We survey power lines and pipelines, and we build our own field equipment. We need a long-range octocopter drone for sites far from any road or mains supply, 50 a year.

1. It lifts a 10 kg payload and stays up at least 30 minutes with it. Without payload it flies at least 3 hours.
2. The on-board supply is 48 V nominal and gives 4.2 kW continuously.
3. Without payload and fuel it weighs no more than 14.5 kg.
4. Where there is no mains power, it is ready to fly again within 10 minutes of landing.
5. With its rotors turning it stays within our trailer's landing table, 2.25 m long and 2.1 m wide.
6. Between launch points it packs down to 1.5 m square with nothing unplugged. For the van, its body fits a case of 850 x 650 x 420 mm inside; whatever comes off rides on a rack. Neither job takes tools.
7. Our payload clamps grip two parallel 12 mm round rails at 155 mm centres and need 160 mm of clear length. Payloads reach 150 mm below the rails' centres.
8. With full payload, it can still land under control after losing any one motor. After losing its main power source it has 90 seconds of powered flight.
9. It works outdoors in light rain, from 0 to 35 °C, near sea level.
10. A stop button on the aircraft acts without software. The ground station can also stop it.
11. Our workshop and its regular suppliers cover casting, welding, machining, sheet metal, tube work, plastics moulding and forming, 3D printing, springs, rubber, circuit boards and surface treatment. We have no carbon laminating.

**Design reasoning**

**What three hours aloft asks for**

I start with energy. I expect about 17 kg empty, and near 20 kg such a machine hovers on roughly 2 kW. Three hours then take over 6 kWh. Lithium cells at 0.2 kWh/kg would weigh 30 kg, so batteries alone are out. Petrol does it: two 2.8 litre tanks hold 4.1 kg, and refilling needs no mains. I choose an engine and generator, with a small battery for the case where the engine stops.

The heavy case is 16.8 kg of aircraft, 0.5 of leads, 10 of payload and 1.5 of fuel: 28.8 kg, or 283 N. That is 35 N per rotor. For control I want 60 N from each, 480 N in all, 1.7 times the weight.

I estimate 1.06 N m at 3,450 rpm for 35 N, which is 383 W at the shaft. Eight motors at 86 % efficiency draw 3.58 kW, and fan, pump and electronics 0.1 kW. The 4.2 kW supply leaves 12 %.

The engine is a bought 67 cc two-stroke of 5 kW. A belt to a slower generator would add bearings and a wearing part. I put the generator's drum straight on the crank's taper, where it is flywheel and starter too. At 12,000 rpm, 3.7 N m is 4.65 kW of shaft power.

**Eight discs on a 2.1 m table**

The propellers are 620 mm across. In one plane, with 30 mm between discs, a regular ring is 2.19 m wide, too wide for the table. A square of eight would fit, but its corner rotors stand 0.92 m from the middle, on long, heavy arms. Four stacked pairs would be compact, but each lower rotor would work wholly in the upper one's wash. So I use four forked arms with one motor above and one below each fork. The two planes lie 136 mm apart, and a disc shares about a fifth of its area with its neighbours at most. The whole sweeps 2.02 x 1.90 m.

Each motor is a flat direct-drive outrunner of 120 rpm/V. At 60 N it needs 1.8 N m against a 2.5 peak, and 4,500 rpm takes 37.5 V plus losses, about 39 of the 43 V that I expect from the loaded battery. Two 698 bearings carry the shaft. The blades are glass-filled nylon. At full speed each pulls with about 1.7 kN, so a steel sleeve spreads the bolt's load in its root.

Without carbon, the arms are octagonal 6061 tube, 22 mm over the flats; the flats stop saddles and clamps from turning. A branch has a 1.2 mm wall. At its outermost fork screw it sees 60 N x 0.351 m = 21 N m, about 51 MPa with the holes taken off. A stem carries two rotors: 120 N x 0.458 m = 55 N m at the root clamp. With a 2 mm wall that is about 75 MPa, well under 6061-T6's yield of 240 MPa; fatigue at holes and clamp edges is still to be worked out.

**A hinge that lift must not open**

Packing down without unplugging means folding, and the case means that the arms come off. The pivot sits 19 mm above the tube's axis, so arms fold upward, clear of the legs. Lift then tries to open the joint at the bottom. Full thrust gives 120 N x 0.309 m = 37 N m, or 0.60 kN at a screw 62 mm under the pivot, before the arm's own weight is taken off. An over-centre latch would be quicker, but its preload drifts with wear. I use a captive M6 screw with a 36 mm knob and four disc springs, which hold about 0.8 kN, so the faces stay shut. A sprung ball keeps the knob from unwinding, and a separate lock pin shows at a glance that the arm is down.

The same pins hold all four arms at 75 degrees. With the propellers turned along the stems, the outermost tips stand at most 210 mm beyond the fork's centre and 300 to its side, which keeps the whole within 1.35 x 1.24 m. The motor leads run through the tubes and over the hinge unbroken, with a slack coil in each branch. Two plugs in the hinge socket part only when an arm comes off.

**A narrow waist between the tanks**

Fuel must not shift the balance as it burns, so the tanks lie on either side of the middle. That leaves a frame 80 mm wide. It has two 2 mm decks of 7075, 32 mm apart. Four front rotors at full thrust bend it with at most 240 N x 0.506 m = 121 N m, or 3.6 kN in each deck: 22 MPa over the full width, and about 61 MPa where a screw hole stands beside the lower deck's window. Stress is no trouble, even trebled at the hole's edge, as 7075-T6 yields at about 460 MPa, but buckling is. Held only near the waist's ends, 178 mm apart, a 2 mm plate gives way at 7 MPa. Two milled truss webs, screwed to both decks every 44.5 mm, raise that to 118 MPa.

The engine hangs from a cage at the tail on three rubber mounts, with washers wider than its lug holes, so torn rubber cannot drop it. A fan blows through a welded aluminium duct over the fins. The silencer is stayed to the crankcase and shakes with it.

The boards lie under, between and over the decks, behind printed walls and a hood. The fuel hose runs outside these.

**Fifty a year**

Decks and brackets are laser-cut. Clamps and forks are milled in halves that part on the tube's axis, which opens every seat to the cutter. Blades run to 800 a year and must match in weight, so they get two moulds, one for each hand. The tanks are rotationally moulded with generous radii, and the canopy is vacuum formed with drafted sides. Odd-shaped covers and clips are printed in nylon powder, since 50 to 400 of each a year hardly pay for a tool. Engine, motor kits, controllers, pump, battery and plugs are bought.

Assembly starts at the tank tray with its board and controllers. Then come the lower deck with its stems, the upper deck, the legs, and the engine as one module from behind. Tanks, battery, arms and propellers follow, and the arming plug goes in last. For service, the tray comes down with the main fuses once the tanks are off and its eight bolts, four tags and the plugs are undone.

**Against the brief**

- Endurance: to be tested. At 0.5 kg/kWh I expect 44 minutes with 10 kg and 3.5 hours without. At 0.6 the second falls to 2.9. Above 0.58 the tanks must grow.
- Supply: to be tested. On a mild day the generator takes 4.65 of the engine's 5 kW, 7 % to spare on a guess. At 35 °C thinner air costs the engine 6 %, and the 4.7 kW left are barely enough: if a bench run falls short, a larger engine is needed. Hover with full payload needs 3.8 kW of the 4.2 in that heat.
- Empty mass: missed, at an estimated 17.3 kg against 14.5. Aluminium, nylon blades and the larger engine that they call for are the reason. Full tanks leave 7.4 kg of payload. In metal and nylon I see no cheap way to shed 2.8 kg, and bought-in carbon would save only part of it, as arm tubes and blades weigh 1.8 kg in all: would you accept the excess, or shall I price carbon to lessen it?
- Turnround: refuelling is to be timed against the 10 minutes, with the engine hot.
- Landing table: met if centred to 0.1 m, 2.02 x 1.90 m on 2.25 x 2.1.
- Packing: met, 1.35 x 1.24 m folded against 1.5 square. The body without arms is about 740 x 562 x 370 mm for a case of 850 x 650 x 420, and knobs, pins and plugs work by hand.
- Rails: met, with 186 mm clear between hangers for your 160 and 34 mm of ground clearance under the deepest payload.
- Lost motor: to be tested. With the heading held, the three that turn like the lost one give up to 180 N and the other four match it: 360 N against 283, less what keeps it level. How long windings rated at 1.25 N m bear the 1.8 of 60 N must be worked out.
- Lost engine: 146.5 Wh at 3.68 kW is 143 seconds on paper, so 90 should hold; the battery's sag is to be tested. Below 41 V the plugs carry over their 90 A, so their heating needs a sum.
- Rain and heat: to be tested. The motors have only varnish and bearing shields; if spray harms them, their windings must be potted. A battery test at 0 °C is open too.
- Stop: met for the engine, but not for the rotors, nor within safe reach. The button's two contacts cut motor signals, spark, fuel and rectifier without a program, but the speed controllers obey by firmware: they need a hardware disable. The button leaves the 48 V bus live, and it lies inside the discs, so with the rotors turning the ground station is the one to use. A stalk would not cure that, as on the table it could end only (2.25 - 2.02) / 2 = 0.115 m past the sweep. So a sign of 90 x 15 mm on the front of the button's case forbids reaching for it until the blades stand still. That leaves your need open: would the ground station's stop do instead?

One more weak spot remains. Nearly 5 kg of power unit, 240 mm behind the middle, puts the centre of gravity some 35 mm aft, so the rear rotors work about 7 % harder. With full payload their motors hover at 1.06 x 1.07 = 1.13 N m. With an 8 mm stack, rated at 1.0, their windings might burn out in flight. All eight motors therefore have a 10 mm stack, which with the same load on its copper gives 1.0 x 10 / 8 = 1.25 N m, a tenth more to cover their own weight and my guesses. I order them with that rating at 35 °C; how hot they run in that heat is to be tested.

design.py (build123d, millimetres) builds the pieces and their assembly, and ends with product, the parts list, where each made piece names the folder of its shop programs. Its other words: bodies: what moves as one, the first standing still; joins: how the copies of a body hold; joints: a tree, each at 0 in the pose drawn; after: joints that move first; holds_by: the pair that keeps a setting, or hand, or load; stops: copies that meet at the end of a range; followers: pushed along until they touch; cables: drawn only; order: each copy with the way it comes from, and how far; show: about six seconds of the product at work; comes_out: pulls right out; in_place: wound, tied or threaded where it sits; yearly: how many are made in a year; spec: the ratings, loads, sizes and flows of such a product; drives: what moves each axis; tools: tool points with their payload; balances: it walks, flies, swims or balances. Part 1 of 4:

FILE: design.py
"""Hybrid petrol-electric octocopter: four forked, folding arms, eight rotors, an engine-generator at the tail."""
import functools
import math

from build123d import *


# ---------------------------------------------------------------- sizes
# Levels (undersides) and the rotor pattern. x points to the nose, y to the left.
ARM_Z = 262
PLATE, THICK_PLATE = 2, 2.5
ROOT_H = 16
LOWER_Z, UPPER_Z = ARM_Z - ROOT_H - PLATE, ARM_Z + ROOT_H
TRAY_TOP, CAGE_TOP = 214, 305
LOWER_TOP, UPPER_TOP, TRAY_Z, CAGE_Z = LOWER_Z + PLATE, UPPER_Z + PLATE, TRAY_TOP - THICK_PLATE, CAGE_TOP - THICK_PLATE
FORK_X, FORK_FRONT_Y, FORK_REAR_Y = 315, 228, 259
BRANCH, BRANCH_ANGLE = 382, 45
BLADE_ANGLES = [110, 65, 19, 159, 121, 64, 22, 157]  # where each propeller stands, from +x

# Threads: pitch, clearance hole. Every screw and plain nut is set with threadlocker (a heat-proof one on the engine), but for those turned by hand
PITCH = {2.5: 0.45, 3: 0.5, 4: 0.7, 5: 0.8, 6: 1.0}
CLEAR = {2.5: 2.9, 3: 3.4, 4: 4.5, 5: 5.5, 6: 6.6}
SINK_D = 6.72  # ISO 10642 M3
LEAD_IN = 0.5
SEAT_THREAD, SPACER_THREAD, UNIT_THREAD = 8, 9, 7  # depths of the blind M3 threads

TUBE, TUBE_CHAMFER, TUBE_WALL, TUBE_R = 22, 5, 1.2, 2.5
STEM_WALL = 2  # the stems take the landing too
SLEEVE, SLEEVE_CHAMFER = 27, 6.5
SIDE_PLAY, BOND, SPIGOT_PLAY, TUBE_HOLE = 0.1, 0.05, 0.15, 3.2
BRANCH_FROM, BRANCH_SHORT = 12, 16
BRANCH_LENGTH = BRANCH - BRANCH_SHORT - BRANCH_FROM

# Clamps. Places along a stem count from the fork's centre, outward positive.
SPLIT = 0.5
STRAP_W, EAR_Y, EAR_TOP = 7, 14.5, 9
ROOT_AT, ROOT_L, ROOT_HALF, ROOT_BOLT_X, ROOT_BOLT_Y, ROOT_SCREW_Y = -214, 52, 17.5, 21, 14, 9.3
ROOT_DOWEL_X, DOWEL_D, DOWEL_L, DOWEL_HOLE, DOWEL_PILOT, DOWEL_DEPTH = 15, 3, 12, 3.03, 2.8, 6
STEM_END, WIRE_HOLE_AT, WIRE_HOLE_D = -243, -256, 18

# Fork and folding joint
FORK_REACH, FORK_R, FORK_HEAD, FORK_RUN_OUT = 36, 3.5, -23, 12
FORK_BRANCH_SCREWS, FORK_STEM_SCREWS = (15, 21, 31), (-14, -20, -27.5)
KEEL_HALF, KEEL_Z, WAY_HALF, WAY_DEPTH = 4.5, -17, 8, 7.5
HINGE_X, PIVOT_Z, PIVOT_D, FOLD, PARK = -39, 19, 5, 105, 75  # one arm goes up to its stop; all four park together
KNUCKLE, KNUCKLE_HALF, HORN = 5.5, 11, 13.5
BUSH_D, BUSH_L, BUSH_TIGHT, BUSH_FLANGE = 7, 8, 0.03, (9, 2.4)
CHEEK_OUT, CHEEK_BACK, CHEEK_FRONT, CHEEK_TOP = 19.5, -49.5, -31, 37
COLLAR_BACK, SPIGOT_L, SOCKET_BORE, SPIGOT_SCREW, SPIGOT_THREAD, SPIGOT_WASHER = -62, 28, 12, -67.5, 2.5, 0.5
LINER_BORE, POCKET, POCKET_R, POCKET_FLOOR, FOLD_PLUG_Y = 11, (18, 17), 3.2, -59, 3.5
LUG_HALF, LUG_Z, LUG_L = 7, -50, 14
LOCK_Z, LOCK_D, LOCK_THREAD, LOCK_TURNS, LOCK_OUT, LOCK_WAIST, LOCK_WASHER = -43, 6, 9, 9.5, 50, 4.6, 1.6
DISC, DISC_FREE, DISC_FITTED, DISCS, DISC_GUIDE, LOCK_COLLAR = (7.2, 14, 0.8), 1.1, 0.875, 4, 7, (10, 1.5)  # DIN 2093 A 14
KNOB_D, KNOB_Z, KNOB_BORE, KNOB_RECESS, KNOB_FLUTES, KNOB_FLUTE, KNURL = 36, (0.8, 12), 8, 14.4, 6, (12, 18.6), 0.08
DETENT_R, DETENT_D, DETENT_DEPTH, DETENTS, PLUNGER_D, PLUNGER_Z, BALL_D, BALL_STROKE = 10.2, 2, 1.5, 12, 5, (-11.7, 0.3), 3, 0.9
LOCK_PIN_AT, PIN_L, PIN_RING, CLIP_WIRE = (-44.2, 31.3), 44, 22, 1.2  # the pin stands behind the horn in flight, and before it when the arm is parked

# Legs
LEG_AT, LEG_STRAPS, LEG_LEAN = -94, (-18, 18), 23
LEG_D, LEG_HOLE, LEG_WALL, LEG_LENGTH, LEG_BOSS_D = 16, 16.1, 1, 258, 23
LEG_SEAT, LEG_SHOULDER, LEG_MOUTH, LEG_SCREW = 17, 22, 38, 31  # along the leg, from the stem's axis
LEG_STEP = (12, 12)  # where the mount's inner end is cut back: across the leg and along it
FOOT_D = 21

# Motor mount: x outward from the motor's axis, z from the tube's axis toward the motor
PAD_Z, PAD_R, SADDLE_STRAPS = 15.5, 20, (-52, -24)
MOTOR_BOLT_R, PILOT_D, PILOT_HOLE, PILOT_H = 15, 22, 22.1, 2  # 4 x M4 on a 30 circle

# Outrunner, 36 slots and 42 magnets
MOTOR_R, BELL_FOOT, BELL_ROOF, BELL_TOP, MOTOR_H = 39, 6, 21.5, 24, 27
BEARING_BORE, BEARING_D, BEARING_W, BEARING_Z, BEARING_TIGHT = 8, 19, 6, (0, 13), 0.01  # 698-2Z
BASE_R, BASE_WEB, BASE_HUB_R, BASE_RING_R, BASE_H = 27, 6, 11.5, 24.5, 19
STATOR_BORE_R, STATOR_R, STACK, COILS = 26, 35, (7, 17), 36
MAGNET_R, MAGNET_Z = (35.4, 37.8), (6, 18)
SHAFT_END, SHAFT_TOP, SHAFT_TIGHT, JOURNAL_TIGHT, SHAFT_THREAD = 0.3, 32, 0.02, 0.005, 9.5  # journal k5
RACE_D, RACE_SPACER, WASHER_T = 11.5, (8.1, 11), 1

# Propeller, 620 across
HUB_BOLT_R, HUB_R, HUB_END_R, BLADE_BOLT = 11.5, 15, 9, 26  # 4 x M3 on a 23 circle
HUB_T, ROOT_T, HUB_CAP_T, BLADE_ROOT_R, HUB_PILOT = 5.5, 6, 2.5, 11, 8.1
TANG_X, TANG_HALF = 12.5, 7.5  # the root's square end faces a flat of the hub
BLADE_SLEEVE_D, BLADE_HOLE, BLADE_PLAY = 7, 4.2, 0.2
HUB_RISE, HUB_BORE, HUB_FLUTE = 17, 16, (16, 17.5)
ROOT_Z = MOTOR_H + HUB_RISE + HUB_T
BLADE_Z = ROOT_Z + ROOT_T / 2
BLADE_ROWS = [  # radius, leading edge, trailing edge, pitch angle, thickness, edge thickness, rise
    (29, -8, 8, 0, 5, 4.2, 0), (37, -11, 12, 0, 5, 4, 0), (55, -13, 25, 11, 5, 1.8, 0), (70, -13, 34, 17, 5, 1.2, 0),
    (90, -13, 42, 19, 5, 1, 0), (115, -13, 46, 16, 4.8, 1, 0), (135, -13, 45, 14, 4.5, 1, 0), (170, -13, 36, 11, 4, 1, 0),
    (200, -12, 30, 9.5, 3.5, 1, 0), (260, -11, 23, 7.5, 2.8, 1, 0), (294, -10, 21, 6.5, 2.3, 1, 0), (303, -8, 24, 6, 2, 1, 1.5),
    (310, 1, 29, 6, 1.6, 1, 5)]

# Centre frame
DECK_HALF, DECK_TAIL, WAIST_X, WAIST_HALF, NOSE_X = 137, -300, 110, 40, 250
BAY_HALF, BAY_FRONT, BAY_NOTCH = 88, -172, -156
SPACER_D, SPACER_L, TRAY_SLEEVE_L, CAGE_SLEEVE_L = 6, UPPER_Z - LOWER_TOP, LOWER_Z - TRAY_TOP, CAGE_Z - UPPER_TOP
WEB_Y, WEB_HALF, WEB_T, WEB_PITCH, WEB_BAR, WEB_POST = 36, 95, 6, 44.5, 3, 7
WEB_X = [WEB_PITCH * k for k in range(-2, 3)]
TAB_L, SLOT_W, STRAP_SLOT = 8, PLATE + 0.3, 3
# Windows for hoses, leads and the rectifier's heat sink
BELLY_WINDOW, SINK_WINDOW, TRAY_WINDOW, WINDOW_R = (58, 128, -24.5, 24.5), (-116, -28, -21, 21), (-17.5, 17.5, -28, 28), 6
LEAD_SLOT, LEAD_SLOT_X, HOSE_HOLE_AT, HOSE_HOLE_D, STRIP_T, STRIP_LIP = (-7, 7, -24, 24), (-112, 64, 104), (-128.5, 46), 9, 0.8, 2.5
BATTERY_WINDOW, TANK_WINDOW = (140, 196, -32, 32), (10, 84, 70, 158)  # they only save weight


def both(*points):
    """Each point and its twin on the other side of the aircraft."""
    return [(x, side * y) for x, y in points for side in (1, -1)]


def corners(x, y, at=(0, 0)):
    return [(at[0] + a * x, at[1] + b * y) for a in (1, -1) for b in (1, -1)]


def ring(radius, count, first=45):
    return [(radius * math.cos(a), radius * math.sin(a)) for a in (math.radians(first + 360 * k / count) for k in range(count))]


DECK_POSTS = both((-271, 127), (230, 36)) + [(-167, -54)]
CAGE_POSTS = both((-288, 100), (-205, 100))
CANOPY_POSTS, CORNER_POSTS = both((WEB_X[0], WEB_Y)), corners(117, 129)
WEB_SCREWS = both(*((x, WEB_Y) for x in WEB_X[1:-1]))
TRAY_POSTS = CORNER_POSTS + both((WEB_X[-1], WEB_Y)) + CANOPY_POSTS
SPARE_HOLES = [(-158, -68), (-149, -107), (-146, -127), (-126, -94), (-137, -95), (-165, -95)]
ANTENNAS = both((261, 68))

# Engine cage
CAGE_REAR, CAGE_FRONT, CAGE_HALF, CAGE_SIDE_Y, CAGE_TABS = -297, -188, 115, 93, (-272, -224)
CAGE_WINDOWS = [(-273, 73, -213, 88), (-278, 2, -207, 38), (-272, -87, -213, -42)]
ISOLATORS = [(-273, 59), (-213, 59), (-240, -19)]
ISOLATOR_D, ISOLATOR_H, ISOLATOR_HOLE, ISOLATOR_BOLT, LUG_T, ISOLATOR_WASHER = 18, 5.5, 10, 4.2, 4, (20, 1.25)  # each bush as fitted
BRACKET_SCREW, PUCK_AT, PUCK_D = (-290, -8), (-338, -39), 40
GNSS_AT, GNSS_D, GNSS_SCREWS, GNSS_FOOT = (-146, 110), 32, [(-166, 98), (-126, 98)], 5
FILTER_AT, FILTER_D, TEE_X, CLIP_SCREWS, FOOT_T = (-157, 6, 312), 14, -185, [(-146, -5), (-146, 17)], 3
PUMP_AT, PUMP_D, PUMP_H = (-305, 108), 28, 27
THROTTLE_LOOP = [(-330, 117), (-355, 116), (-380, 107), (-397, 90), (-401, 66), (-394, 41), (-378, 24), (-361, 19)]

# Engine and generator: from the crank's axis, y as in the aircraft. The cylinder hangs down
CRANK_X, CRANK_Z, CYLINDER_Y = -240, 252, 20
BORE, THROW = 50, 17
FLANGE_Y, FLANGE_R, FLANGE_T, FLANGE_BOLT_R, ENGINE_PILOT_R = -24, 22.5, 10, 18.5, 12
CARRIER_END, GEN_BORE_R, GEN_R, GEN_STACK, GEN_COILS = 20, 14, 38.5, (11, 37), 4  # along the crank, from the flange
GEN_MAGNET_R, DRUM_R, DRUM_MOUTH, DRUM_FLOOR, DRUM_END, DRUM_HUB, DRUM_HUB_R = (39.1, 44), 45.5, 9, 43, 46.5, 57, 13
CRANK_D, TAPER, KEY, KEY_L, CRANK_END = 15, 5, 4, 8, 66.5  # taper 1 in 5
IMPELLER_SCREWS, DRUM_VENTS, DRUM_VENT_D = ring(21.5, 3, 30), ring(21.5, 6, 0), 13
IMPELLER_R, VANE_FROM, VANE_T, VANE_H, VANES, IMPELLER_H = 40, 29, 1.6, 7, 12, 8.5
INTAKE_ANGLE, INTAKE_FACE, THROTTLE_L, THROTTLE_BORE, PORT_BOLTS = 195, 45, 60, 20, 18
PORT_Y, PORT_Z, HEAD_Z, GASKET = -17, -70, -118, 1
FINS, FIN_TOP, FIN_PITCH, FIN_T, FIN_HALF, FIN_Y, HEAD_FIN_H = 19, -43, 4, 1.2, 42.5, (-35, 54), 15
SHROUD_Z, SHROUD_HALF, SHROUD_HIGH, SHROUD_WALL, SHROUD_REACH, SHROUD_HOLE, SHROUD_SCREW = -88, 44, 47, 1.5, -24, 5, 32
BAFFLE_T, ROOF_SLOT, FLOOR_SLOT, GUARD_WIRE, GUARD_PITCH = 1, 62, 26, 1.6, 5.5
FAN, FAN_T, FAN_BOLTS, FAN_SEAT, CLINCH_HOLE = 80, 38, 35.75, 62, 5.4
AIR_SENSOR_AT, AIR_BOSS, AIR_LEAN = 54, 16, 30  # along the throttle body, from its axis, and aside from its screw
HEADER_D, HEADER_WALL, HEADER_R, HEADER_TURN, HEADER_IN, HEADER_OUT, PORT_FLANGE_T = 20, 1, 30, 132, 53, 14, 3
CAN_D, CAN_WALL, CAN_L, CAN_CAP_T = 45, 1, 74, 1.5
STAY_AT, STAY_SCREWS, STAY_HALF = 35, [(-72, 39), (-82, 39)], 6  # along the can, and in its cross section
STINGER_D, STINGER_R, STINGER_TURN, STINGER_IN, STINGER_OUT, STINGER_INSIDE, STINGER_OFF = 14, 22, 60, 4, 14, 14, 12
HEADER_BEND = HEADER_D, HEADER_WALL, HEADER_IN - 1, HEADER_R, HEADER_TURN, HEADER_OUT
STINGER_BEND = STINGER_D, HEADER_WALL, STINGER_IN + STINGER_INSIDE, STINGER_R, STINGER_TURN, STINGER_OUT

# Tanks, 2.8 litres each
TANK_HALF, TANK_IN, TANK_OUT, TANK_TOP, TANK_CHAMFER, TANK_R, TANK_WALL = 108, 42, 168, 332, 17, 7, 2.5
NECK_AT, NECK_D, NECK_H, NECK_PITCH = (-86, 113), 28, 14, 2
NECK_BORE, NECK_SPIGOT, NECK_FLANGE, NECK_RELIEF = 18, 23, (30, 2), (25.4, 5)
OUTLET_Y, OUTLET_Z, OUTLET_D = 56, 316, 9
PROBE_AT, PROBE_D, PROBE_HOLE, PROBE_GAP, PROBE_HEAD, BUSH_RIM = (20, 58), 8, 12, 2, (16, 7), 2
CAP_D, CAP_H, CAP_ROOF, CAP_FLUTES, CAP_RELIEF, BREATHER_HOLE = 36, 15, 4, 10, (0.3, 3), 5.2
CAP_RING_R, CAP_RING_W, CAP_RING_DEPTH = 12.5, 1.5, 0.6
CAP_SEAL, SQUEEZE, CLUNK_D, CLUNK_H = 1.2, 0.2, 14, 20  # the seal as fitted, and the share by which flat rubber is squeezed
BAND_X, BAND_W, BAND_T, CLUNK_X = -8, 20, 1.4, 85

# Canopy
CANOPY_WALL, CANOPY_RIM, CANOPY_STEP, CANOPY_DRAFT, CANOPY_DECK = 1.5, UPPER_TOP + 3, TANK_TOP + 2.5, 0.06, 349
POST_L, POST_STUD = CANOPY_DECK - CANOPY_WALL - UPPER_TOP, 9
CANOPY_ROWS = [  # x, skirt half-width and height, shoulder half-width and height, ridge half-width and rise, crown, fullness
    (-144, 45, 338, 38, 343, 8, 0, 343, 0.25), (-140, 52, 338, 42, 347, 8, 0, 347, 0.25),
    (-132, 58, 338, 47, CANOPY_DECK, 8, 0, CANOPY_DECK, 0.2), (-108, 66, 338, 52, CANOPY_DECK, 8, 0, CANOPY_DECK, 0.2),
    (-82, 71, 338, 55, CANOPY_DECK, 10, 0, CANOPY_DECK, 0.2), (-62, 74, 338, 57, 349.5, 14, 2.5, 352.5, 0.2),
    (17, 85, 338, 64, 354, 30, 4, 360, 0.25), (47, 101, 338, 77, 354, 36, 4, 363, 0.3), (78, 122, 338, 99, 352, 41, 4, 366, 0.4),
    (108, 141, 337, 121, 350, 46, 4, 369, 0.55), (130, 148, 328, 130, 348, 50, 4, 370, 0.7), (157, 140, 314, 124, 346, 53, 4, 368.5, 0.8),
    (203, 111, 300, 98, 340, 55, 4, 358, 0.8), (234, 84, 293, 75, 327, 50, 4, 340, 0.8), (252, 63, 290, 58, 312, 43, 3, 321, 0.8),
    (260, 54, 288, 50, 300, 38, 2, 305, 0.8)]

BOARD_T, STANDOFF = 1.6, 8
PDB_SIZE, PDB_AT, PDB_HOLES = (160, 60), (52, 0), corners(76, 25) + both((5, 25))
RECTIFIER_SIZE, RECTIFIER_AT, RECTIFIER_HOLES = (156, 60), (-24, 0), corners(73, 25) + both((36, 25))
SINK_AT, SINK, SINK_FAN, SINK_PITCH, SINK_PAD = (-40, 0), (68, 40, 36), 10, (30, 15), 0.5  # under the rectifier, from its middle
ECU_SIZE, ECU_AT, ECU_HOLES = (84, 56), (-60, 0), corners(37, 23)
ESC_SIZE, ESC_X, ESC_Y, ESC_SCREWS, ESC_SEAT = (50, 28, 14), 63, (18, 54), (-12, 12), 10
FC_AT, FC_SIZE, DAMPERS, DAMPER_H = (49, 0), (60, 42, 24), (36, 23), 10
BATTERY_AT, BATTERY, BATTERY_PAD = (168, 0), (84, 135, 42), 5
RADIO_AT, RADIO = (172, 0), (56, 40, 16)
PLUG_AT, ARMING_AT, STOP_AT, IGNITION_AT, IGNITION = (228, 0), (198, 36), (229, 0), (-238, 118), (50, 26, 20)
POWER_AT, POWER_SOCKET, POWER_PITCH, STOP_H, STOP_STROKE = (-144, -15), (20, 26, 13), 7, 16, 3
STOP_W, SIGN = 24, (90, 15, 1)
RAIL_Y, RAIL_Z, RAIL_D, RAIL_HALF, HANGER_X, HANGER_T, HANGER_SCREW = 77.5, 184, 12, 110, 98, 10, 6  # two 12 tubes, 155 apart
RAIL_WALL, RAIL_HOLE, HANGER_FOOT = 1.5, 12.1, 12
ESC_WIRE_X, ESC_WIRE_PITCH, ESC_SIGNAL_X = 3.5, 7, 11
MOTOR_PLUG, MOTOR_PLUG_PITCH, SUPPLY_PLUG, PLUG_IN, PLUG_WALL = (14, 11.9, 5.3), 3.5, (12, 14, 5.3), 6, 0.8  # MR30, and XT30 with signal pins
MAIN_NOSE, MAIN_POLE, MAIN_TAIL, MAIN_GRIP = (7, 13, 11), 5.5, 15, 23  # XT90
TERMINAL, TERMINAL_PIN, TERMINAL_HOLE, TERMINAL_PITCH = (9, 7), 1.1, 1.475, 2.5  # press-fit M4 terminals; the corners of their square pins cut into the plating
TAG_T, TAG_REACH, TAG_H = 1, 8.5, 10  # the heavy leads' ring tags
PDB_PADS = {"generator+": (52, 19.5), "generator-": (52, -19.5), "battery+": (52, 6.5), "battery-": (52, -6.5), "control": (16.5, -3.5), "engine": (32.5, -3.5), "fan": (42, -3.5),
            "sense": (11.5, 10), "avionics": (69.5, -8.5), "radio": (69.5, 8.5), "stop A": (61, 18.5), "stop B": (61, -18.5)}
RECTIFIER_PADS = {"U": (-59, -25), "V": (-40, -25), "W": (-21, -25), "bus+": (36, 10), "bus-": (36, -10), "control": (73, -15.5), "hall": (73, -5), "sense": (73, 6), "fan": (-73.3, 0)}
ECU_PADS = {"supply": (36.5, 14), "link": (36.5, 2), "rectifier": (37, -11), "pump": (-27, 23), "ignition": (-37, 13), "throttle": (-37, -6.5),
            "fan": (-17, 23), "crank": (-26, -23), "level": (22, 23)}
# Walls round the boards, the hood over engine board and flight controller, and the lanes in which leads pass them
GUARD_Y, GUARD_X, GUARD_T, GUARD_PLAY, HOOD_X, HOOD_T, HOOD_TOP, HOOD_POSTS = 32.5, (-104, 134.5), 1.6, 0.3, (-123, 119), 1, 321, both((-8, 27))
BELLY_Z, BAY_Z, HOOD_Z, FAN_LANE, GNSS_LANES, LEVEL_LANE, DATA_LANE = 239, 270, 284, 27, (-18, -14.5), 6, 114

# ---------------------------------------------------------------- places
ARMS = [Location((FORK_X, FORK_FRONT_Y, ARM_Z), (0, 0, 45)), Location((FORK_X, -FORK_FRONT_Y, ARM_Z), (0, 0, -45)),
        Location((-FORK_X, -FORK_REAR_Y, ARM_Z), (0, 0, -135)), Location((-FORK_X, FORK_REAR_Y, ARM_Z), (0, 0, 135))]
FLIP = Rot(180, 0, 0)
# Rotors 1 to 8, clockwise from the front left: the arm that carries each, and +1 above the tube or -1 below
ROTORS = [(0, 1), (1, -1), (1, 1), (2, -1), (2, 1), (3, -1), (3, 1), (0, -1)]
BRANCHES = [ARMS[arm] * Rot(0, 0, -side * BRANCH_ANGLE) for arm, side in ROTORS]
MOUNTS = [branch * Pos(BRANCH, 0, 0) * (Location() if side > 0 else FLIP) for branch, (_, side) in zip(BRANCHES, ROTORS)]
MOTORS = [mount * Pos(0, 0, PAD_Z) for mount in MOUNTS]
HUBS = [Location(motor.position, (0, 0, angle)) * (Location() if side > 0 else FLIP) for motor, angle, (_, side) in zip(MOTORS, BLADE_ANGLES, ROTORS)]
BLADES = [Location((hub * Pos(0, 0, BLADE_Z)).position, (0, 0, angle)) for hub, angle in zip(HUBS, BLADE_ANGLES)]
ROOTS = [arm * Pos(ROOT_AT, 0, 0) for arm in ARMS]
LEG_AXIS = Rot(0, 180 - LEG_LEAN, 0)
LEG_MOUNTS = [arm * Pos(LEG_AT, 0, 0) for arm in ARMS]
LEGS = [mount * LEG_AXIS for mount in LEG_MOUNTS]
STRAPS = [mount * Pos(x, 0, 0) * FLIP for mount in MOUNTS for x in SADDLE_STRAPS] + [mount * Pos(x, 0, 0) for mount in LEG_MOUNTS for x in LEG_STRAPS]
ENGINE = Pos(CRANK_X, 0, CRANK_Z)
GENERATOR_AXIS = Pos(0, FLANGE_Y, 0) * Rot(90, 0, 0)
INTAKE_AXIS = Pos(0, CYLINDER_Y, 0) * Rot(0, 0, INTAKE_ANGLE) * Pos(INTAKE_FACE, 0, 0) * Rot(0, 90, 0)
PORT_AXIS = Pos(0, PORT_Y, PORT_Z) * Rot(90, 0, 0)
SHROUD_AXIS = Pos(0, CYLINDER_Y, SHROUD_Z) * Rot(-90, 0, 0)
GENERATOR, INTAKE, PORT, SHROUD = (ENGINE * axis for axis in (GENERATOR_AXIS, INTAKE_AXIS, PORT_AXIS, SHROUD_AXIS))
CAN_AXIS = PORT_AXIS * Pos(-HEADER_R, 0, HEADER_IN) * Rot(0, -HEADER_TURN, 0) * Pos(HEADER_R, 0, HEADER_OUT - 4)
CAN = ENGINE * CAN_AXIS
ESCS = [(ARMS[arm].position.X / FORK_X * ESC_X, math.copysign(ESC_Y[(side > 0) != (arm % 2 == 0)], ARMS[arm].position.Y)) for arm, side in ROTORS]
HANGERS = corners(HANGER_X, RAIL_Y)
PDB_Z, RECTIFIER_Z, ECU_Z, FC_TRAY_Z = TRAY_TOP + STANDOFF, LOWER_TOP + STANDOFF, UPPER_TOP + STANDOFF, UPPER_TOP + DAMPER_H


def spot(place, x=0, y=0, z=0):
    """A point given in a place's own axes, in the aircraft's."""
    return tuple((place * Pos(x, y, z)).position)


def way(place, x=0, y=0, z=0):
    return tuple(round(a - b, 6) for a, b in zip(spot(place, x, y, z), spot(place)))


def pair(at, x=0, y=0):
    return [(at[0] - x, at[1] - y), (at[0] + x, at[1] + y)]


def shifted(points, by):
    return [(x + by[0], y + by[1]) for x, y in points]


def esc_pad(rotor, wire, origin=(0, 0)):
    """Where a speed controller's plus (0), minus (1) or signal (2) wire enters the distribution board."""
    x, y = ESCS[rotor]
    first = 2 * (abs(y) > ESC_Y[0])
    across = (first + min(wire, 1) + 0.5) * ESC_WIRE_PITCH
    return math.copysign(ESC_SIGNAL_X if wire == 2 else ESC_WIRE_X, x) - origin[0], math.copysign(across, y) - origin[1]


CLAMP_BOLTS, CLAMP_SCREWS, CLAMP_DOWELS = corners(ROOT_BOLT_X, ROOT_BOLT_Y), corners(ROOT_BOLT_X, ROOT_SCREW_Y), both((ROOT_DOWEL_X, ROOT_BOLT_Y))
CLAMP_FOOT_SCREW = spot(ROOTS[3].inverse(), *GNSS_SCREWS[0])[:2]  # one of the antenna foot's screws goes into the clamp under it
ROOT_BOLTS, ROOT_SCREWS = ([spot(root, *p)[:2] for root in ROOTS for p in points] for points in (CLAMP_BOLTS, CLAMP_SCREWS))
FORK_SCREWS = [(x, 0) for x in FORK_STEM_SCREWS] + [spot(Rot(0, 0, a), x)[:2] for a in (BRANCH_ANGLE, -BRANCH_ANGLE) for x in FORK_BRANCH_SCREWS]
PDB_POSTS, RECTIFIER_POSTS, ECU_POSTS = shifted(PDB_HOLES, PDB_AT), shifted(RECTIFIER_HOLES, RECTIFIER_AT), shifted(ECU_HOLES, ECU_AT)
POLES = [name for name in PDB_PADS if name[-1] in "+-"]
TERMINAL_PINS = [(TERMINAL_PITCH * (a - 1.5), TERMINAL_PITCH * (b - 1.5)) for a in range(4) for b in range(4)]
MAIN, ARMING = Pos(*PLUG_AT, UPPER_Z), Pos(*ARMING_AT, LOWER_TOP) * Rot(0, 0, 90) * FLIP
DAMPER_POSTS = corners(*DAMPERS, FC_AT)
SINK_SCREWS = corners(*SINK_PITCH, SINK_AT)
ESC_BOLTS, TRAY_SCREWS = [(x + a, y) for x, y in ESCS for a in ESC_SCREWS], [p for at in HANGERS for p in pair(at, y=HANGER_SCREW)]
UNIT_PITCH = {"pump": 8, "radio": 20, "ignition": 18, "plug": 17, "stop": 17, "power": 17, "antenna": 8}  # half the distance between a unit's two screws
UNITS_ABOVE = pair(PUMP_AT, y=UNIT_PITCH["pump"]) + pair(RADIO_AT, x=UNIT_PITCH["radio"]) + pair(POWER_AT, y=UNIT_PITCH["power"]) + pair(ARMING_AT, x=UNIT_PITCH["plug"])
UNITS_BELOW = pair(IGNITION_AT, x=UNIT_PITCH["ignition"]) + pair(STOP_AT, y=UNIT_PITCH["stop"])
PLUG_SCREWS, PUCK_SCREWS = pair(PLUG_AT, y=UNIT_PITCH["plug"]), pair(PUCK_AT, x=UNIT_PITCH["antenna"])
FRAME_POSTS = DECK_POSTS + CAGE_POSTS + TRAY_POSTS + WEB_SCREWS
LOWER_HOLES = FRAME_POSTS + ROOT_BOLTS + RECTIFIER_POSTS + UNITS_ABOVE + UNITS_BELOW
UPPER_HOLES = FRAME_POSTS + ROOT_SCREWS + ECU_POSTS + DAMPER_POSTS + SPARE_HOLES + GNSS_SCREWS + CLIP_SCREWS + PLUG_SCREWS + HOOD_POSTS
WIRE_HOLES = [spot(arm, WIRE_HOLE_AT)[:2] for arm in ARMS]
STRAP_SLOTS = pair(BATTERY_AT, x=BATTERY[0] / 2 + STRAP_SLOT / 2)

# ---------------------------------------------------------------- sketches and features
ON = (Align.CENTER, Align.CENTER, Align.MIN)


def outline(points, plane=Plane.XY):
    """A polygon of (x, y) or (x, y, corner radius)."""
    with BuildSketch(plane) as sketch:
        Polygon(*[p[:2] for p in points], align=None)
        for p in points:
            if len(p) > 2 and p[2]:
                fillet(sketch.vertices().sort_by_distance((p[0], p[1], 0))[0], p[2])
    return sketch.sketch


def symmetric(half):
    return half + [(p[0], -p[1], *p[2:]) for p in reversed(half) if p[1]]


def profile(points):
    """The half section (radius, z) of a round piece."""
    return outline(points, Plane.XZ)


def octagon_points(across, cut, radius=0):
    a, b = across / 2, across / 2 - cut
    return [(x, y, radius) for x, y in ((a, -b), (a, b), (b, a), (-b, a), (-a, b), (-a, -b), (-b, -a), (b, -a))]


def inside_tube(play=0.0, wall=TUBE_WALL):
    wall += play
    return octagon_points(TUBE - 2 * wall, TUBE_CHAMFER - wall * (2 - math.sqrt(2)), TUBE_R - wall)


def channel(play=0.0):
    """The seat of the octagonal tube: it bears on floor and flanks, and is free at the sides."""
    wall, floor, flat = TUBE / 2 + SIDE_PLAY + play, TUBE / 2 + play, TUBE / 2 - TUBE_CHAMFER + play / 2
    knee = floor - (wall - flat)
    return [(wall, -knee), (wall, knee), (flat, floor), (-flat, floor), (-wall, knee), (-wall, -knee), (-flat, -floor), (flat, -floor)]


def rod(d, z0, z1, at=((0, 0),), place=Location(), mode=Mode.ADD):
    with Locations([place * Pos(x, y, min(z0, z1)) for x, y in at]):
        Cylinder(d / 2, abs(z1 - z0), align=ON, mode=mode)


def drill(d, z0, z1, at=((0, 0),), place=Location()):
    rod(d, z0, z1, at, place, Mode.SUBTRACT)


def tap(d, mouth, end, at=((0, 0),), place=Location()):
    """A blind thread from mouth to end, drilled three pitches deeper."""
    drill(d - PITCH[d], mouth, end + math.copysign(3 * PITCH[d], end - mouth), at, place)
    drill(d, mouth, end, at, place)


def lead_in(d, mouth, into, at=((0, 0),), place=Location()):
    """The chamfer of a bore that runs from mouth toward +z or -z."""
    with Locations([place * Pos(x, y, mouth) * (Location() if into > 0 else FLIP) for x, y in at]):
        Cone(d / 2 + LEAD_IN, d / 2 - 0.1, LEAD_IN + 0.1, align=ON, mode=Mode.SUBTRACT)


def block(x0, x1, y0, y1, z0, z1, radius=0, place=Location(), mode=Mode.ADD):
    points = [(x0, y0, radius), (x1, y0, radius), (x1, y1, radius), (x0, y1, radius)]
    extrude(outline(points, Plane(place * Pos(0, 0, z0))), z1 - z0, dir=way(place, z=1), mode=mode)


def slots(at, length, angle=0, width=SLOT_W):
    with BuildSketch() as sketch:
        with Locations(at):
            SlotCenterToCenter(length, width, rotation=angle)
    extrude(sketch.sketch, THICK_PLATE, mode=Mode.SUBTRACT)


def smooth(rows, count):
    """Rows at even steps, on curves that pass through the given ones and never overshoot them."""
    steps = [math.hypot(b[0] - a[0], 1.5 * max(abs(v - u) for u, v in zip(a[1:], b[1:]))) for a, b in zip(rows, rows[1:])]
    rates = [[(v - u) / h for u, v in zip(a, b)] for a, b, h in zip(rows, rows[1:], steps)]
    slopes = [rates[0], *([2 * p * q / (p + q) if p * q > 0 else 0 for p, q in zip(a, b)] for a, b in zip(rates, rates[1:])), rates[-1]]
    out = []
    for i in range(count):
        s, k = i * sum(steps) / (count - 1), 0
        while k < len(steps) - 1 and s > steps[k]:
            s, k = s - steps[k], k + 1
        t, h = s / steps[k], steps[k]
        out.append([(1 + 2 * t) * (1 - t) ** 2 * a + t * (1 - t) ** 2 * h * p + t * t * (3 - 2 * t) * b + t * t * (t - 1) * h * q
                    for a, b, p, q in zip(rows[k], rows[k + 1], slopes[k], slopes[k + 1])])
    return out


# ---------------------------------------------------------------- canopy and tanks
def canopy_frames(wall):
    """For each station, the corners of the canopy's left half from skirt to crown, moved in by wall, and its fullness."""
    rows = smooth(CANOPY_ROWS, 44)
    foot, first, last = CANOPY_RIM - 10, rows[0][0], rows[-1][0]
    lean = lambda x, y, z: Vector(x - CANOPY_DRAFT * (2 * x - first - last) / (last - first) * (z - CANOPY_RIM), y, z)
    flats = [[(w + CANOPY_DRAFT * (knee - foot), foot), (w, knee), (s, top), (r + 4, crown - rise), (r - 3, crown), (0, crown)] for _, w, knee, s, top, r, rise, crown, _ in rows]
    if wall:
        rows[0][0], rows[-1][0] = first + wall, last - wall
        moved = []
        for k, points in enumerate(flats):
            a, b = max(k - 1, 0), min(k + 1, len(rows) - 1)
            normals = []
            for i in range(5):
                along = (Vector(points[i + 1]) - Vector(points[i])).normalized()
                inward = Vector(-along.Y, along.X)
                slope = (Vector(flats[b][i]) + Vector(flats[b][i + 1]) - Vector(flats[a][i]) - Vector(flats[a][i + 1])).dot(inward) / 2 / (rows[b][0] - rows[a][0])
                shift = slope * wall * ((k == 0) - (k == len(rows) - 1))
                normals.append((inward, wall * math.hypot(1, slope) + shift))
            ends = [normals[0], *normals, normals[-1]]
            moved.append([tuple(Vector(p) + (m * u + n * v) / (1 + m.dot(n)))[:2] for p, (m, u), (n, v) in zip(points, ends, ends[1:])])
        flats = [[(points[0][0], foot - 1), *points[1:]] for points in moved]
    return [([lean(row[0], y, z) for y, z in points], row[-1]) for row, points in zip(rows, flats)]


@functools.cache
def canopy_body(wall=0.0):
    """The canopy as a solid with its skirt all round; with wall, the room inside it."""
    sections = []
    for (foot, knee, shoulder, valley, ridge, _), full in canopy_frames(wall):
        toward = lambda a, b, part: a + (b - a) * part
        bends = [(knee + (foot - knee).normalized() * 2.5, knee, toward(knee, shoulder, 0.25)),
                 (toward(shoulder, knee, 0.3 + full / 2), shoulder, toward(shoulder, valley, full)),
                 (toward(valley, shoulder, 0.08), valley, toward(valley, ridge, 0.35)),
                 (toward(ridge, valley, 0.45), ridge, ridge - Vector(0, 3, 0))]
        other = lambda p: Vector(p.X, -p.Y, p.Z)
        bends += [tuple(other(p) for p in reversed(bend)) for bend in reversed(bends)]
        starts = [foot, *(bend[-1] for bend in bends)]
        edges = [edge for start, bend in zip(starts, bends) for edge in (Edge.make_line(start, bend[0]), Edge.make_bezier(*bend))]
        sections.append(Face(Wire([*edges, Edge.make_line(starts[-1], other(foot)), Edge.make_line(other(foot), foot)])))
    with BuildPart() as body:
        loft(sections)
    return body.part


@functools.cache
def make_canopy():
    """Vacuum-formed cover: a narrow tail over the tanks, flared shoulders, a raised wedge along its back."""
    outer, room = canopy_body(), canopy_body(CANOPY_WALL)
    with BuildPart() as canopy:
        add(outer)
        add(room, mode=Mode.SUBTRACT)
        trim = [(-200, 250), (300, 250), (300, CANOPY_RIM), (WAIST_X, CANOPY_RIM), (WAIST_X, CANOPY_STEP), (-200, CANOPY_STEP)]
        extrude(outline(trim, Plane.XZ), 200, both=True, mode=Mode.SUBTRACT)
        drill(CLEAR[3], CANOPY_STEP, CANOPY_DECK + 5, CANOPY_POSTS)
    return canopy.part


def make_canopy_hook():
    """Bonded inside the nose."""
    wall = lambda z: CANOPY_ROWS[-1][0] - CANOPY_WALL - BOND - CANOPY_DRAFT * (z - CANOPY_RIM)
    play, low, high = 0.3, UPPER_Z - 3.4, CANOPY_RIM + 13
    catch, seat = UPPER_Z - play, UPPER_TOP + play
    with BuildPart() as hook:
        side = [(wall(low), low), (wall(high), high), (wall(high) - 3, high), (NOSE_X - 5, seat + 4), (NOSE_X - 5, seat + 1.2), (NOSE_X - 3.5, seat), (NOSE_X + play, seat),
                (NOSE_X + play, catch), (NOSE_X - 3.5, catch), (NOSE_X - 5, catch - 1.2), (NOSE_X - 5, low)]
        extrude(outline(side, Plane.XZ), 15, both=True)
    return hook.part


def make_canopy_post():
    with BuildPart() as post:
        rod(SPACER_D, 0, POST_L)
        rod(3, -POST_STUD, 0)
        tap(3, POST_L, POST_L - SPACER_THREAD)
    return post.part


@functools.cache
def tank_body(wall=0.0):
    """The left tank as a solid, on z = 0; with wall, the room inside it."""
    x, y0, y1, cut = TANK_HALF - wall, TANK_IN + wall, TANK_OUT - wall, TANK_CHAMFER - wall * (2 - math.sqrt(2))
    height, radius = TANK_TOP - TRAY_TOP, TANK_R + 2 - wall
    plan = [(-x, y0), (x, y0), (x, y1 - cut), (x - cut, y1), (cut - x, y1), (-x, y1 - cut)]
    with BuildPart() as body:
        extrude(outline([(*p, radius) for p in plan], Plane.XY.offset(wall)), height - 2 * wall)
        fillet(body.edges().group_by(Axis.Z)[0] + body.edges().group_by(Axis.Z)[-1], TANK_R - wall)
    return body.part


@functools.cache
def make_left_tank():
    outer, room = tank_body(), tank_body(TANK_WALL)
    with BuildPart() as tank:
        add(outer)
        add(room, mode=Mode.SUBTRACT)
        drill(NECK_SPIGOT, TANK_TOP - TRAY_TOP - 2 * TANK_WALL, TANK_TOP - TRAY_TOP, [NECK_AT])
        drill(PROBE_HOLE, TANK_TOP - TRAY_TOP - 2 * TANK_WALL, TANK_TOP - TRAY_TOP, [PROBE_AT])
        drill(OUTLET_D, -1, 5, place=Pos(-TANK_HALF, OUTLET_Y, OUTLET_Z - TRAY_TOP) * Rot(0, 90, 0))
    return tank.part


def make_right_tank():
    left = make_left_tank()
    with BuildPart() as tank:
        add(mirror(left, Plane.XZ, mode=Mode.PRIVATE))
    return tank.part


def make_filler_neck():
    """Spin-welded into the tank's top; M28 x 2."""
    (rim, rim_h), (core, foot), r = NECK_FLANGE, NECK_RELIEF, NECK_D / 2
    with BuildPart() as neck:
        revolve(profile([(NECK_BORE / 2, -TANK_WALL), (NECK_SPIGOT / 2, -TANK_WALL), (NECK_SPIGOT / 2, 0), (rim / 2, 0), (rim / 2, rim_h), (core / 2, rim_h), (core / 2, foot),
                         (r, foot), (r, NECK_H - 1), (r - 1, NECK_H), (NECK_BORE / 2, NECK_H)]), Axis.Z)
    return neck.part


def make_filler_cap():
    """Fluted cap, M28 x 2, with a ring groove and a breather in its roof; z = 0 is its mouth."""
    deep, r, bore, (under, wide) = CAP_H - CAP_ROOF, CAP_D / 2, NECK_D / 2, CAP_RELIEF
    with BuildPart() as cap:
        revolve(profile([(bore, 0), (r, 0), (r, CAP_H - 1), (r - 1, CAP_H), (0, CAP_H), (0, deep), (bore + under, deep), (bore + under, deep - wide), (bore, deep - wide)]), Axis.Z)
        drill(BREATHER_HOLE, deep, CAP_H)
        inner, outer = CAP_RING_R - CAP_RING_W / 2, CAP_RING_R + CAP_RING_W / 2
        revolve(profile([(inner, CAP_H - CAP_RING_DEPTH), (outer, CAP_H - CAP_RING_DEPTH), (outer, CAP_H), (inner, CAP_H)]), Axis.Z, mode=Mode.SUBTRACT)
        drill(9, 0, CAP_H, ring(r + 3.5, CAP_FLUTES, 0))
    return cap.part


# ---------------------------------------------------------------- propeller and motor
BLADE_STATIONS = smooth(BLADE_ROWS, 40)


def chord_z(row, y):
    return row[6] - y * math.tan(math.radians(row[3]))


@functools.cache
def make_blade_cw():
    """Blade of an upper rotor. Blades are weighed and paired within 0.1 g, and each propeller is balanced on its hub."""
    sections = []
    for row in BLADE_STATIONS:
        x, lead, trail, _, thick, edge, _ = row
        stations = [(lead + u * (trail - lead), 2.6 * math.sqrt(u) * (1 - u) if u > 0.1 else 11 * u * (1 - 3.3 * u)) for u in (0, 0.05, 0.15, 0.33, 0.55, 0.8, 1)]
        back, belly = ([Vector(x, y, chord_z(row, y) + side * edge / 2 + share * (thick - edge) * full) for y, full in stations] for side, share in ((1, 0.85), (-1, -0.15)))
        spacing = [0, 0.05, 0.15, 0.33, 0.55, 0.8, 1]
        sections.append(Face(Wire([Edge.make_spline(back, parameters=spacing), Edge.make_line(back[-1], belly[-1]),
                                   Edge.make_spline(belly[::-1], parameters=[1 - u for u in spacing[::-1]]), Edge.make_line(belly[0], back[0])])))
    with BuildPart() as blade:
        loft(sections)
        rod(2 * BLADE_ROOT_R, -ROOT_T / 2, ROOT_T / 2, [(BLADE_BOLT, 0)])
        block(TANG_X, BLADE_BOLT, -TANG_HALF, TANG_HALF, -ROOT_T / 2, ROOT_T / 2, 1)
        drill(BLADE_SLEEVE_D + BLADE_PLAY, -ROOT_T, ROOT_T, [(BLADE_BOLT, 0)])
    return blade.part


def make_blade_ccw():
    clockwise = make_blade_cw()
    with BuildPart() as blade:
        add(mirror(clockwise, Plane.XZ, mode=Mode.PRIVATE))
    return blade.part


def make_blade_sleeve():
    """Spreads the blade's 1.7 kN of pull over its root, and takes the bolt's clamp off the nylon."""
    with BuildPart() as bush:
        rod(BLADE_SLEEVE_D, 0, ROOT_T)
        drill(BLADE_HOLE, 0, ROOT_T)
    return bush.part


def hub_outline():
    lean = math.asin((HUB_R - HUB_END_R) / BLADE_BOLT)
    s, c = math.sin(lean), math.cos(lean)
    with BuildSketch() as sketch:
        Circle(HUB_R)
        with Locations(pair((0, 0), x=BLADE_BOLT)):
            Circle(HUB_END_R)
        flank = [(BLADE_BOLT + HUB_END_R * s, HUB_END_R * c), (HUB_R * s, HUB_R * c), (-HUB_R * s, HUB_R * c), (-BLADE_BOLT - HUB_END_R * s, HUB_END_R * c)]
        Polygon(*symmetric(flank), align=None)
    return sketch.sketch


def make_hub():
    """A hollow pedestal on the bell, fluted between its screws, with a seat for each blade; the shaft's screw bears on its floor."""
    seat = HUB_RISE + HUB_T
    with BuildPart() as hub:
        extrude(Pos(0, 0, HUB_RISE) * hub_outline(), HUB_T)
        rod(2 * HUB_R - 1, 0, seat + ROOT_T)
        for side in (1, -1):
            block(*sorted((side * (TANG_X - BLADE_PLAY), side * HUB_R)), -HUB_R, HUB_R, seat, seat + ROOT_T, mode=Mode.SUBTRACT)
        drill(HUB_FLUTE[0], 0, HUB_RISE, ring(HUB_FLUTE[1], 4, 0))
        drill(HUB_BORE, HUB_T, seat + ROOT_T)
        drill(HUB_PILOT, 0, HUB_T)
        lead_in(HUB_PILOT, 0, 1)
        drill(CLEAR[3], 0, seat + ROOT_T, ring(HUB_BOLT_R, 4))
        drill(4, HUB_RISE, seat, pair((0, 0), x=BLADE_BOLT))
    return hub.part


def make_hub_cap():
    with BuildPart() as cap:
        extrude(hub_outline(), HUB_CAP_T)
        drill(10, 0, HUB_CAP_T)
        drill(CLEAR[3], 0, HUB_CAP_T, ring(HUB_BOLT_R, 4))
        drill(BLADE_HOLE, 0, HUB_CAP_T, pair((0, 0), x=BLADE_BOLT))
    return cap.part


def windows(inner, outer, count, spoke, radius):
    """The openings of a spoked wheel."""
    with BuildSketch() as sketch:
        Circle(outer)
        Circle(inner, mode=Mode.SUBTRACT)
        with PolarLocations(0, count):
            Rectangle(outer + 1, spoke, align=(Align.MIN, Align.CENTER), mode=Mode.SUBTRACT)
        fillet([v for v in sketch.vertices() if abs(v.Y) > 0.01], radius)
    return sketch.sketch


SEAT_R, LIP_R, LEAD = (BEARING_D - BEARING_TIGHT) / 2, 8.25, 0.3
BASE_OUTSIDE = [(BASE_HUB_R, BASE_H), (BASE_HUB_R, STACK[1]), (STATOR_BORE_R - BOND - LEAD, STACK[1]), (STATOR_BORE_R - BOND, STACK[1] - LEAD),
                (STATOR_BORE_R - BOND, STACK[0]), (BASE_R, STACK[0]), (BASE_R, 0), (PILOT_D / 2 - BOND, 0), (PILOT_D / 2 - BOND, LEAD - PILOT_H), (PILOT_D / 2 - BOND - LEAD, -PILOT_H)]
BASE_INSIDE = [(SEAT_R + LEAD, -PILOT_H), (SEAT_R, LEAD - PILOT_H), (SEAT_R, BEARING_W), (LIP_R, BEARING_W), (LIP_R, BEARING_Z[1]), (SEAT_R, BEARING_Z[1]), (SEAT_R, BASE_H - LEAD), (SEAT_R + LEAD, BASE_H)]

def make_motor_base():
    """Bearing tube, spoked web and stator seat."""
    with BuildPart() as base:
        revolve(profile(BASE_OUTSIDE + BASE_INSIDE), Axis.Z)
        revolve(profile([(BASE_HUB_R, BASE_WEB), (BASE_RING_R, BASE_WEB), (BASE_RING_R, BASE_H), (BASE_HUB_R, BASE_H)]), Axis.Z, mode=Mode.SUBTRACT)
        extrude(windows(19, BASE_RING_R, 4, 5, 2.2), BASE_WEB, mode=Mode.SUBTRACT)
        drill(4, 0, BASE_WEB, ring(MOTOR_BOLT_R, 4))
    return base.part


BELL_BORE_R, YOKE_SEAT_R = (BEARING_BORE - SHAFT_TIGHT) / 2, MAGNET_R[1] + BOND
BELL_OUTSIDE = [(MOTOR_R, BELL_FOOT), (MOTOR_R, BELL_TOP - 1), (MOTOR_R - 1, BELL_TOP), (HUB_R + 0.5, BELL_TOP), (HUB_R + 0.5, MOTOR_H)]
BELL_INSIDE = [(BELL_BORE_R, MOTOR_H), (BELL_BORE_R, BELL_ROOF), (36.5, BELL_ROOF), (36.5, MAGNET_Z[1]), (YOKE_SEAT_R, MAGNET_Z[1]), (YOKE_SEAT_R, BELL_FOOT + LEAD), (YOKE_SEAT_R + LEAD, BELL_FOOT)]


def make_motor_bell():
    """Carries the magnets and the propeller; the windings show between its spokes."""
    with BuildPart() as bell:
        revolve(profile(BELL_OUTSIDE + BELL_INSIDE), Axis.Z)
        extrude(Pos(0, 0, BELL_ROOF) * windows(24, 35, 6, 4.5, 3.2), BELL_TOP - BELL_ROOF, mode=Mode.SUBTRACT)
        drill(3, BELL_ROOF, MOTOR_H, ring(HUB_BOLT_R, 4))
    return bell.part


SHAFT_R = (BEARING_BORE + JOURNAL_TIGHT) / 2
SHAFT_OUTSIDE = [(SHAFT_R - LEAD, SHAFT_END), (SHAFT_R, SHAFT_END + 2 * LEAD), (SHAFT_R, BASE_H), (5.5, BASE_H), (5.5, BELL_ROOF), (SHAFT_R, BELL_ROOF), (SHAFT_R, SHAFT_TOP - 1), (SHAFT_R - LEAD, SHAFT_TOP)]


def make_motor_shaft():
    """One end screw clamps both inner rings and their spacer against its collar; the other draws hub and bell against it."""
    with BuildPart() as shaft:
        revolve(profile([(0, SHAFT_END), *SHAFT_OUTSIDE, (0, SHAFT_TOP)]), Axis.Z)
        tap(5, SHAFT_END, SHAFT_THREAD)
        tap(5, SHAFT_TOP, SHAFT_TOP - SHAFT_THREAD)
    return shaft.part


def make_bearing_spacer():
    """As long as the base's shoulders are apart. It backs the upper inner ring while the shaft is pressed in, so that no force crosses the balls."""
    with BuildPart() as spacer:
        rod(RACE_SPACER[1], BEARING_W, BEARING_Z[1])
        drill(RACE_SPACER[0], BEARING_W, BEARING_Z[1])
    return spacer.part


def wound_stator(bore, outer, stack, count, overhang, bolts=()):
    """A bought stator: lamination stack, one coil a tooth, and a terminal block toward +x."""
    with BuildPart() as stator:
        rod(2 * outer, *stack)
        drill(2 * bore, *stack)
        if bolts:
            drill(CLEAR[4], *stack, bolts)
        inner = max(bore + 1.6, outer * 0.68)
        with Locations((0, 0, stack[0] - overhang)):
            with PolarLocations((inner + outer - 0.8) / 2, count):
                Box(outer - 0.8 - inner, 2 * math.pi * inner / count - 1, stack[1] - stack[0] + 2 * overhang, align=ON)
        block(outer - 4.5, outer - 1, -5.5, 5.5, stack[0] - overhang - 3.6, stack[0] - overhang + 1)
    return stator.part


def make_motor_stator():
    return wound_stator(STATOR_BORE_R, STATOR_R, STACK, COILS, 3.5)


def magnet_ring(radii, z, count):
    """A bought rotor: steel yoke with its magnets."""
    yoke = (radii[0] + radii[1]) / 2 + 0.2
    with BuildPart() as rotor:
        rod(2 * radii[1], *z)
        drill(2 * yoke, *z)
        with Locations((0, 0, z[0])):
            with PolarLocations((radii[0] + yoke + 0.2) / 2, count):
                Box(yoke + 0.2 - radii[0], 1.6 * math.pi * radii[0] / count, z[1] - z[0], align=ON)
    return rotor.part


def make_motor_magnets():
    return magnet_ring(MAGNET_R, MAGNET_Z, 42)


# ---------------------------------------------------------------- arms and legs
def octagonal_tube(length, wall, holes=()):
    with BuildPart() as tube:
        extrude(outline(octagon_points(TUBE, TUBE_CHAMFER, TUBE_R), Plane.YZ), length)
        extrude(outline(inside_tube(wall=wall), Plane.YZ), length, mode=Mode.SUBTRACT)
        if holes:
            drill(TUBE_HOLE, -TUBE, TUBE, [(x, 0) for x in holes])
    return tube.part


def make_branch():
    return octagonal_tube(BRANCH_LENGTH, TUBE_WALL, [x - BRANCH_FROM for x in FORK_BRANCH_SCREWS])


def make_stem():
    tube = octagonal_tube(COLLAR_BACK - STEM_END, STEM_WALL)
    with BuildPart() as stem:
        add(tube)
        drill(CLEAR[SPIGOT_THREAD], -TUBE, 0, [(SPIGOT_SCREW - STEM_END, 0)])
    return stem.part


def make_stem_grommet():
    """Rounds the stem's sawn end, where the leads turn in."""
    with BuildPart() as grommet:
        extrude(outline(octagon_points(TUBE, TUBE_CHAMFER, TUBE_R)), -2, dir=(0, 0, 1))
        extrude(outline(inside_tube(SPIGOT_PLAY, STEM_WALL)), 6, dir=(0, 0, 1))
        drill(SOCKET_BORE + 2, -2, 6)
        fillet(grommet.edges().filter_by(GeomType.CIRCLE).group_by(Axis.Z)[0].sort_by(SortBy.LENGTH)[-1], 1.8)
    return grommet.part


def plug_section(size, grow, plane=Plane.YZ):
    """Keyed: one end is rounder than the other."""
    wide, high = (side / 2 + grow for side in size[1:])
    return outline([(-wide, -high, 1.5), (wide, -high, 2.5), (wide, high, 2.5), (-wide, high, 1.5)], plane)


def make_tube_cap():
    """Closes the branch's end and holds the motor's socket."""
    with BuildPart() as cap:
        extrude(outline(inside_tube(SPIGOT_PLAY), Plane.YZ), -8)
        hood = lambda half, low: [(-half, 6, 1), (-half, 5 - low, 2), (5 - half, -low, 2), (half - 5, -low, 2), (half, 5 - low, 2), (half, 6, 1)]
        extrude(outline(hood(12, 12), Plane.YZ), BRANCH_SHORT - 3, dir=(1, 0, 0))
        extrude(outline(hood(14.5, 13), Plane.YZ.offset(BRANCH_SHORT - 3)), 3, dir=(1, 0, 0))
        extrude(outline(octagon_points(16, 4), Plane.YZ.offset(-8)), 6.5, mode=Mode.SUBTRACT)
        extrude(outline([(-8, -8, 3), (8, -8, 3), (8, 4, 1), (-8, 4, 1)], Plane.YZ.offset(-8)), BRANCH_SHORT, mode=Mode.SUBTRACT)
        extrude(plug_section(MOTOR_PLUG, PLUG_WALL + SPIGOT_PLAY), BRANCH_SHORT, dir=(1, 0, 0), mode=Mode.SUBTRACT)
    return cap.part


def make_clamp_strap():
    """One half of every tube clamp on the arms."""
    top, flat = SLEEVE / 2, SLEEVE / 2 - SLEEVE_CHAMFER
    reach, foot = EAR_Y + STRAP_W / 2, flat + top - EAR_TOP
    with BuildPart() as strap:
        with BuildSketch(Plane.XY.offset(SPLIT)):
            SlotCenterToCenter(2 * EAR_Y, STRAP_W, rotation=90)
        extrude(amount=top - SPLIT)
        for side in (1, -1):
            extrude(outline([(side * flat, top), (side * foot, EAR_TOP), (side * reach, EAR_TOP), (side * reach, top)], Plane.YZ), STRAP_W, both=True, mode=Mode.SUBTRACT)
        extrude(outline(channel(), Plane.YZ), STRAP_W, both=True, mode=Mode.SUBTRACT)
        drill(CLEAR[3], 0, top, both((0, EAR_Y)))
    return strap.part


def eared(back, front, blend):
    """Plan of a saddle with a pair of ears at each end."""
    reach, half, ear = EAR_Y + STRAP_W / 2, SLEEVE / 2, STRAP_W + 0.5
    return outline(symmetric([(front, reach, 3), (front - ear, reach, 3), (front - ear - reach + half, half, blend),
                              (back + ear + reach - half, half, blend), (back + ear, reach, 3), (back, reach, 3)]))


def make_motor_saddle():
    """Lies on the branch over two straps, and carries the motor on its round pad."""
    back, front = SADDLE_STRAPS[0] - STRAP_W / 2, SADDLE_STRAPS[1] + STRAP_W / 2
    plan = eared(back, front, 4.5)
    with BuildPart() as saddle:
        extrude(Pos(0, 0, SPLIT) * plan, PAD_Z - SPLIT, dir=(0, 0, 1))
        block(SADDLE_STRAPS[1], 0, -EAR_Y - STRAP_W / 2, EAR_Y + STRAP_W / 2, TUBE / 2, PAD_Z)
        rod(2 * PAD_R, TUBE / 2, PAD_Z)
        fillet([e for e in saddle.edges().filter_by(Axis.Z) if abs(math.hypot(e.center().X, e.center().Y) - PAD_R) < 0.01 and abs(e.center().Y) > 1], 5)
        extrude(outline(channel(), Plane.YZ.offset(back)), front - back, mode=Mode.SUBTRACT)
        drill(PILOT_HOLE, 0, PAD_Z)
        lead_in(PILOT_HOLE, PAD_Z, -1)
        drill(CLEAR[4], 0, PAD_Z, ring(MOTOR_BOLT_R, 4))
        tap(3, SPLIT, SPLIT + SEAT_THREAD, both(*((x, EAR_Y) for x in SADDLE_STRAPS)))
    return saddle.part


def root_half():
    """Half of the long clamp that holds a stem between the decks. Two dowels pass the shear from half to half, so that clamp and decks bend as one box."""
    end, waist, front, back = ROOT_L / 2, SLEEVE / 2, ROOT_DOWEL_X - 3.5, 5 - ROOT_BOLT_X
    slope = ROOT_HALF - waist
    plan = [(end, ROOT_HALF, 2), (front, ROOT_HALF, 2), (front - slope, waist, 4.5), (back + slope, waist, 4.5), (back, ROOT_HALF, 2), (-end, ROOT_HALF, 2)]
    with BuildPart() as half:
        extrude(outline(symmetric(plan), Plane.XY.offset(SPLIT)), ROOT_H - SPLIT, dir=(0, 0, 1))
        extrude(outline(channel(), Plane.YZ), end, both=True, mode=Mode.SUBTRACT)
        block(-14, 14, -5, 5, 0, ROOT_H, 4.5, mode=Mode.SUBTRACT)
        drill(DOWEL_PILOT, 0, SPLIT + DOWEL_DEPTH + 1, CLAMP_DOWELS)
    return half.part


def make_root_top():
    half = root_half()
    with BuildPart() as clamp:
        add(half)
        tap(3, SPLIT, SPLIT + SEAT_THREAD, CLAMP_BOLTS)
        drill(3, SPLIT + 2, ROOT_H, [*CLAMP_SCREWS, CLAMP_FOOT_SCREW])
        drill(DOWEL_HOLE, 0, SPLIT + DOWEL_DEPTH, CLAMP_DOWELS)
    return clamp.part


def make_root_bottom():
    half = root_half()
    with BuildPart() as clamp:
        add(half)
        drill(CLEAR[3], 0, ROOT_H, CLAMP_BOLTS)
        drill(DOWEL_D, 0, SPLIT + DOWEL_DEPTH, CLAMP_DOWELS)
    return clamp.part


def fork_points(half, radius, head=0, reach=FORK_REACH):
    """Plan of the Y, half wide; head widens the hinge's end, where the chamfers run out."""
    turn = Rot(0, 0, BRANCH_ANGLE)
    tail = [(FORK_HEAD, half, radius), (FORK_HEAD, half + head), (HINGE_X, half + head)] if head else [(HINGE_X, half)]
    return symmetric([(half * math.sqrt(2), 0, radius), spot(turn, reach, -half)[:2], spot(turn, reach, half)[:2],
                      (-half * math.tan(math.radians(BRANCH_ANGLE / 2)), half, radius), *tail])


@functools.cache
def fork_half():
    """What the two halves of the fork share: the chamfered Y, the tubes' seats and the wire way."""
    half = SLEEVE / 2
    with BuildPart() as fork:
        extrude(outline(fork_points(half, FORK_R, FORK_RUN_OUT)), half, dir=(0, 0, 1))
        ends = lambda c: c.X < FORK_HEAD - 1 or abs(abs(c.Y) + c.X - FORK_REACH * math.sqrt(2)) < 0.01
        chamfer([e for e in fork.edges().group_by(Axis.Z)[-1] if not ends(e.center())], SLEEVE_CHAMFER)
        for side in (1, -1):
            block(HINGE_X, FORK_HEAD + FORK_R + 8, *sorted((side * half, side * (half + FORK_RUN_OUT))), 0, half, mode=Mode.SUBTRACT)
            extrude(outline(channel(BOND), Plane(Rot(0, 0, side * BRANCH_ANGLE) * Plane.YZ.location)), FORK_REACH, mode=Mode.SUBTRACT)
        revolve(profile([(0, 0), (channel(BOND)[0][0], 0), *channel(BOND)[1:3], (0, channel(BOND)[2][1])]), Axis.Z, mode=Mode.SUBTRACT)
        block(HINGE_X, 0, -WAY_HALF, WAY_HALF, 0, WAY_DEPTH, mode=Mode.SUBTRACT)
    return fork.part


ACROSS, ALONG = Rot(-90, 0, 0), Rot(0, 90, 0)  # z along +y, and along +x
HORN_FACE = Pos(HINGE_X, 0, PIVOT_Z) * Rot(0, FOLD - 90, 0) * Pos(-KNUCKLE, 0, 0)
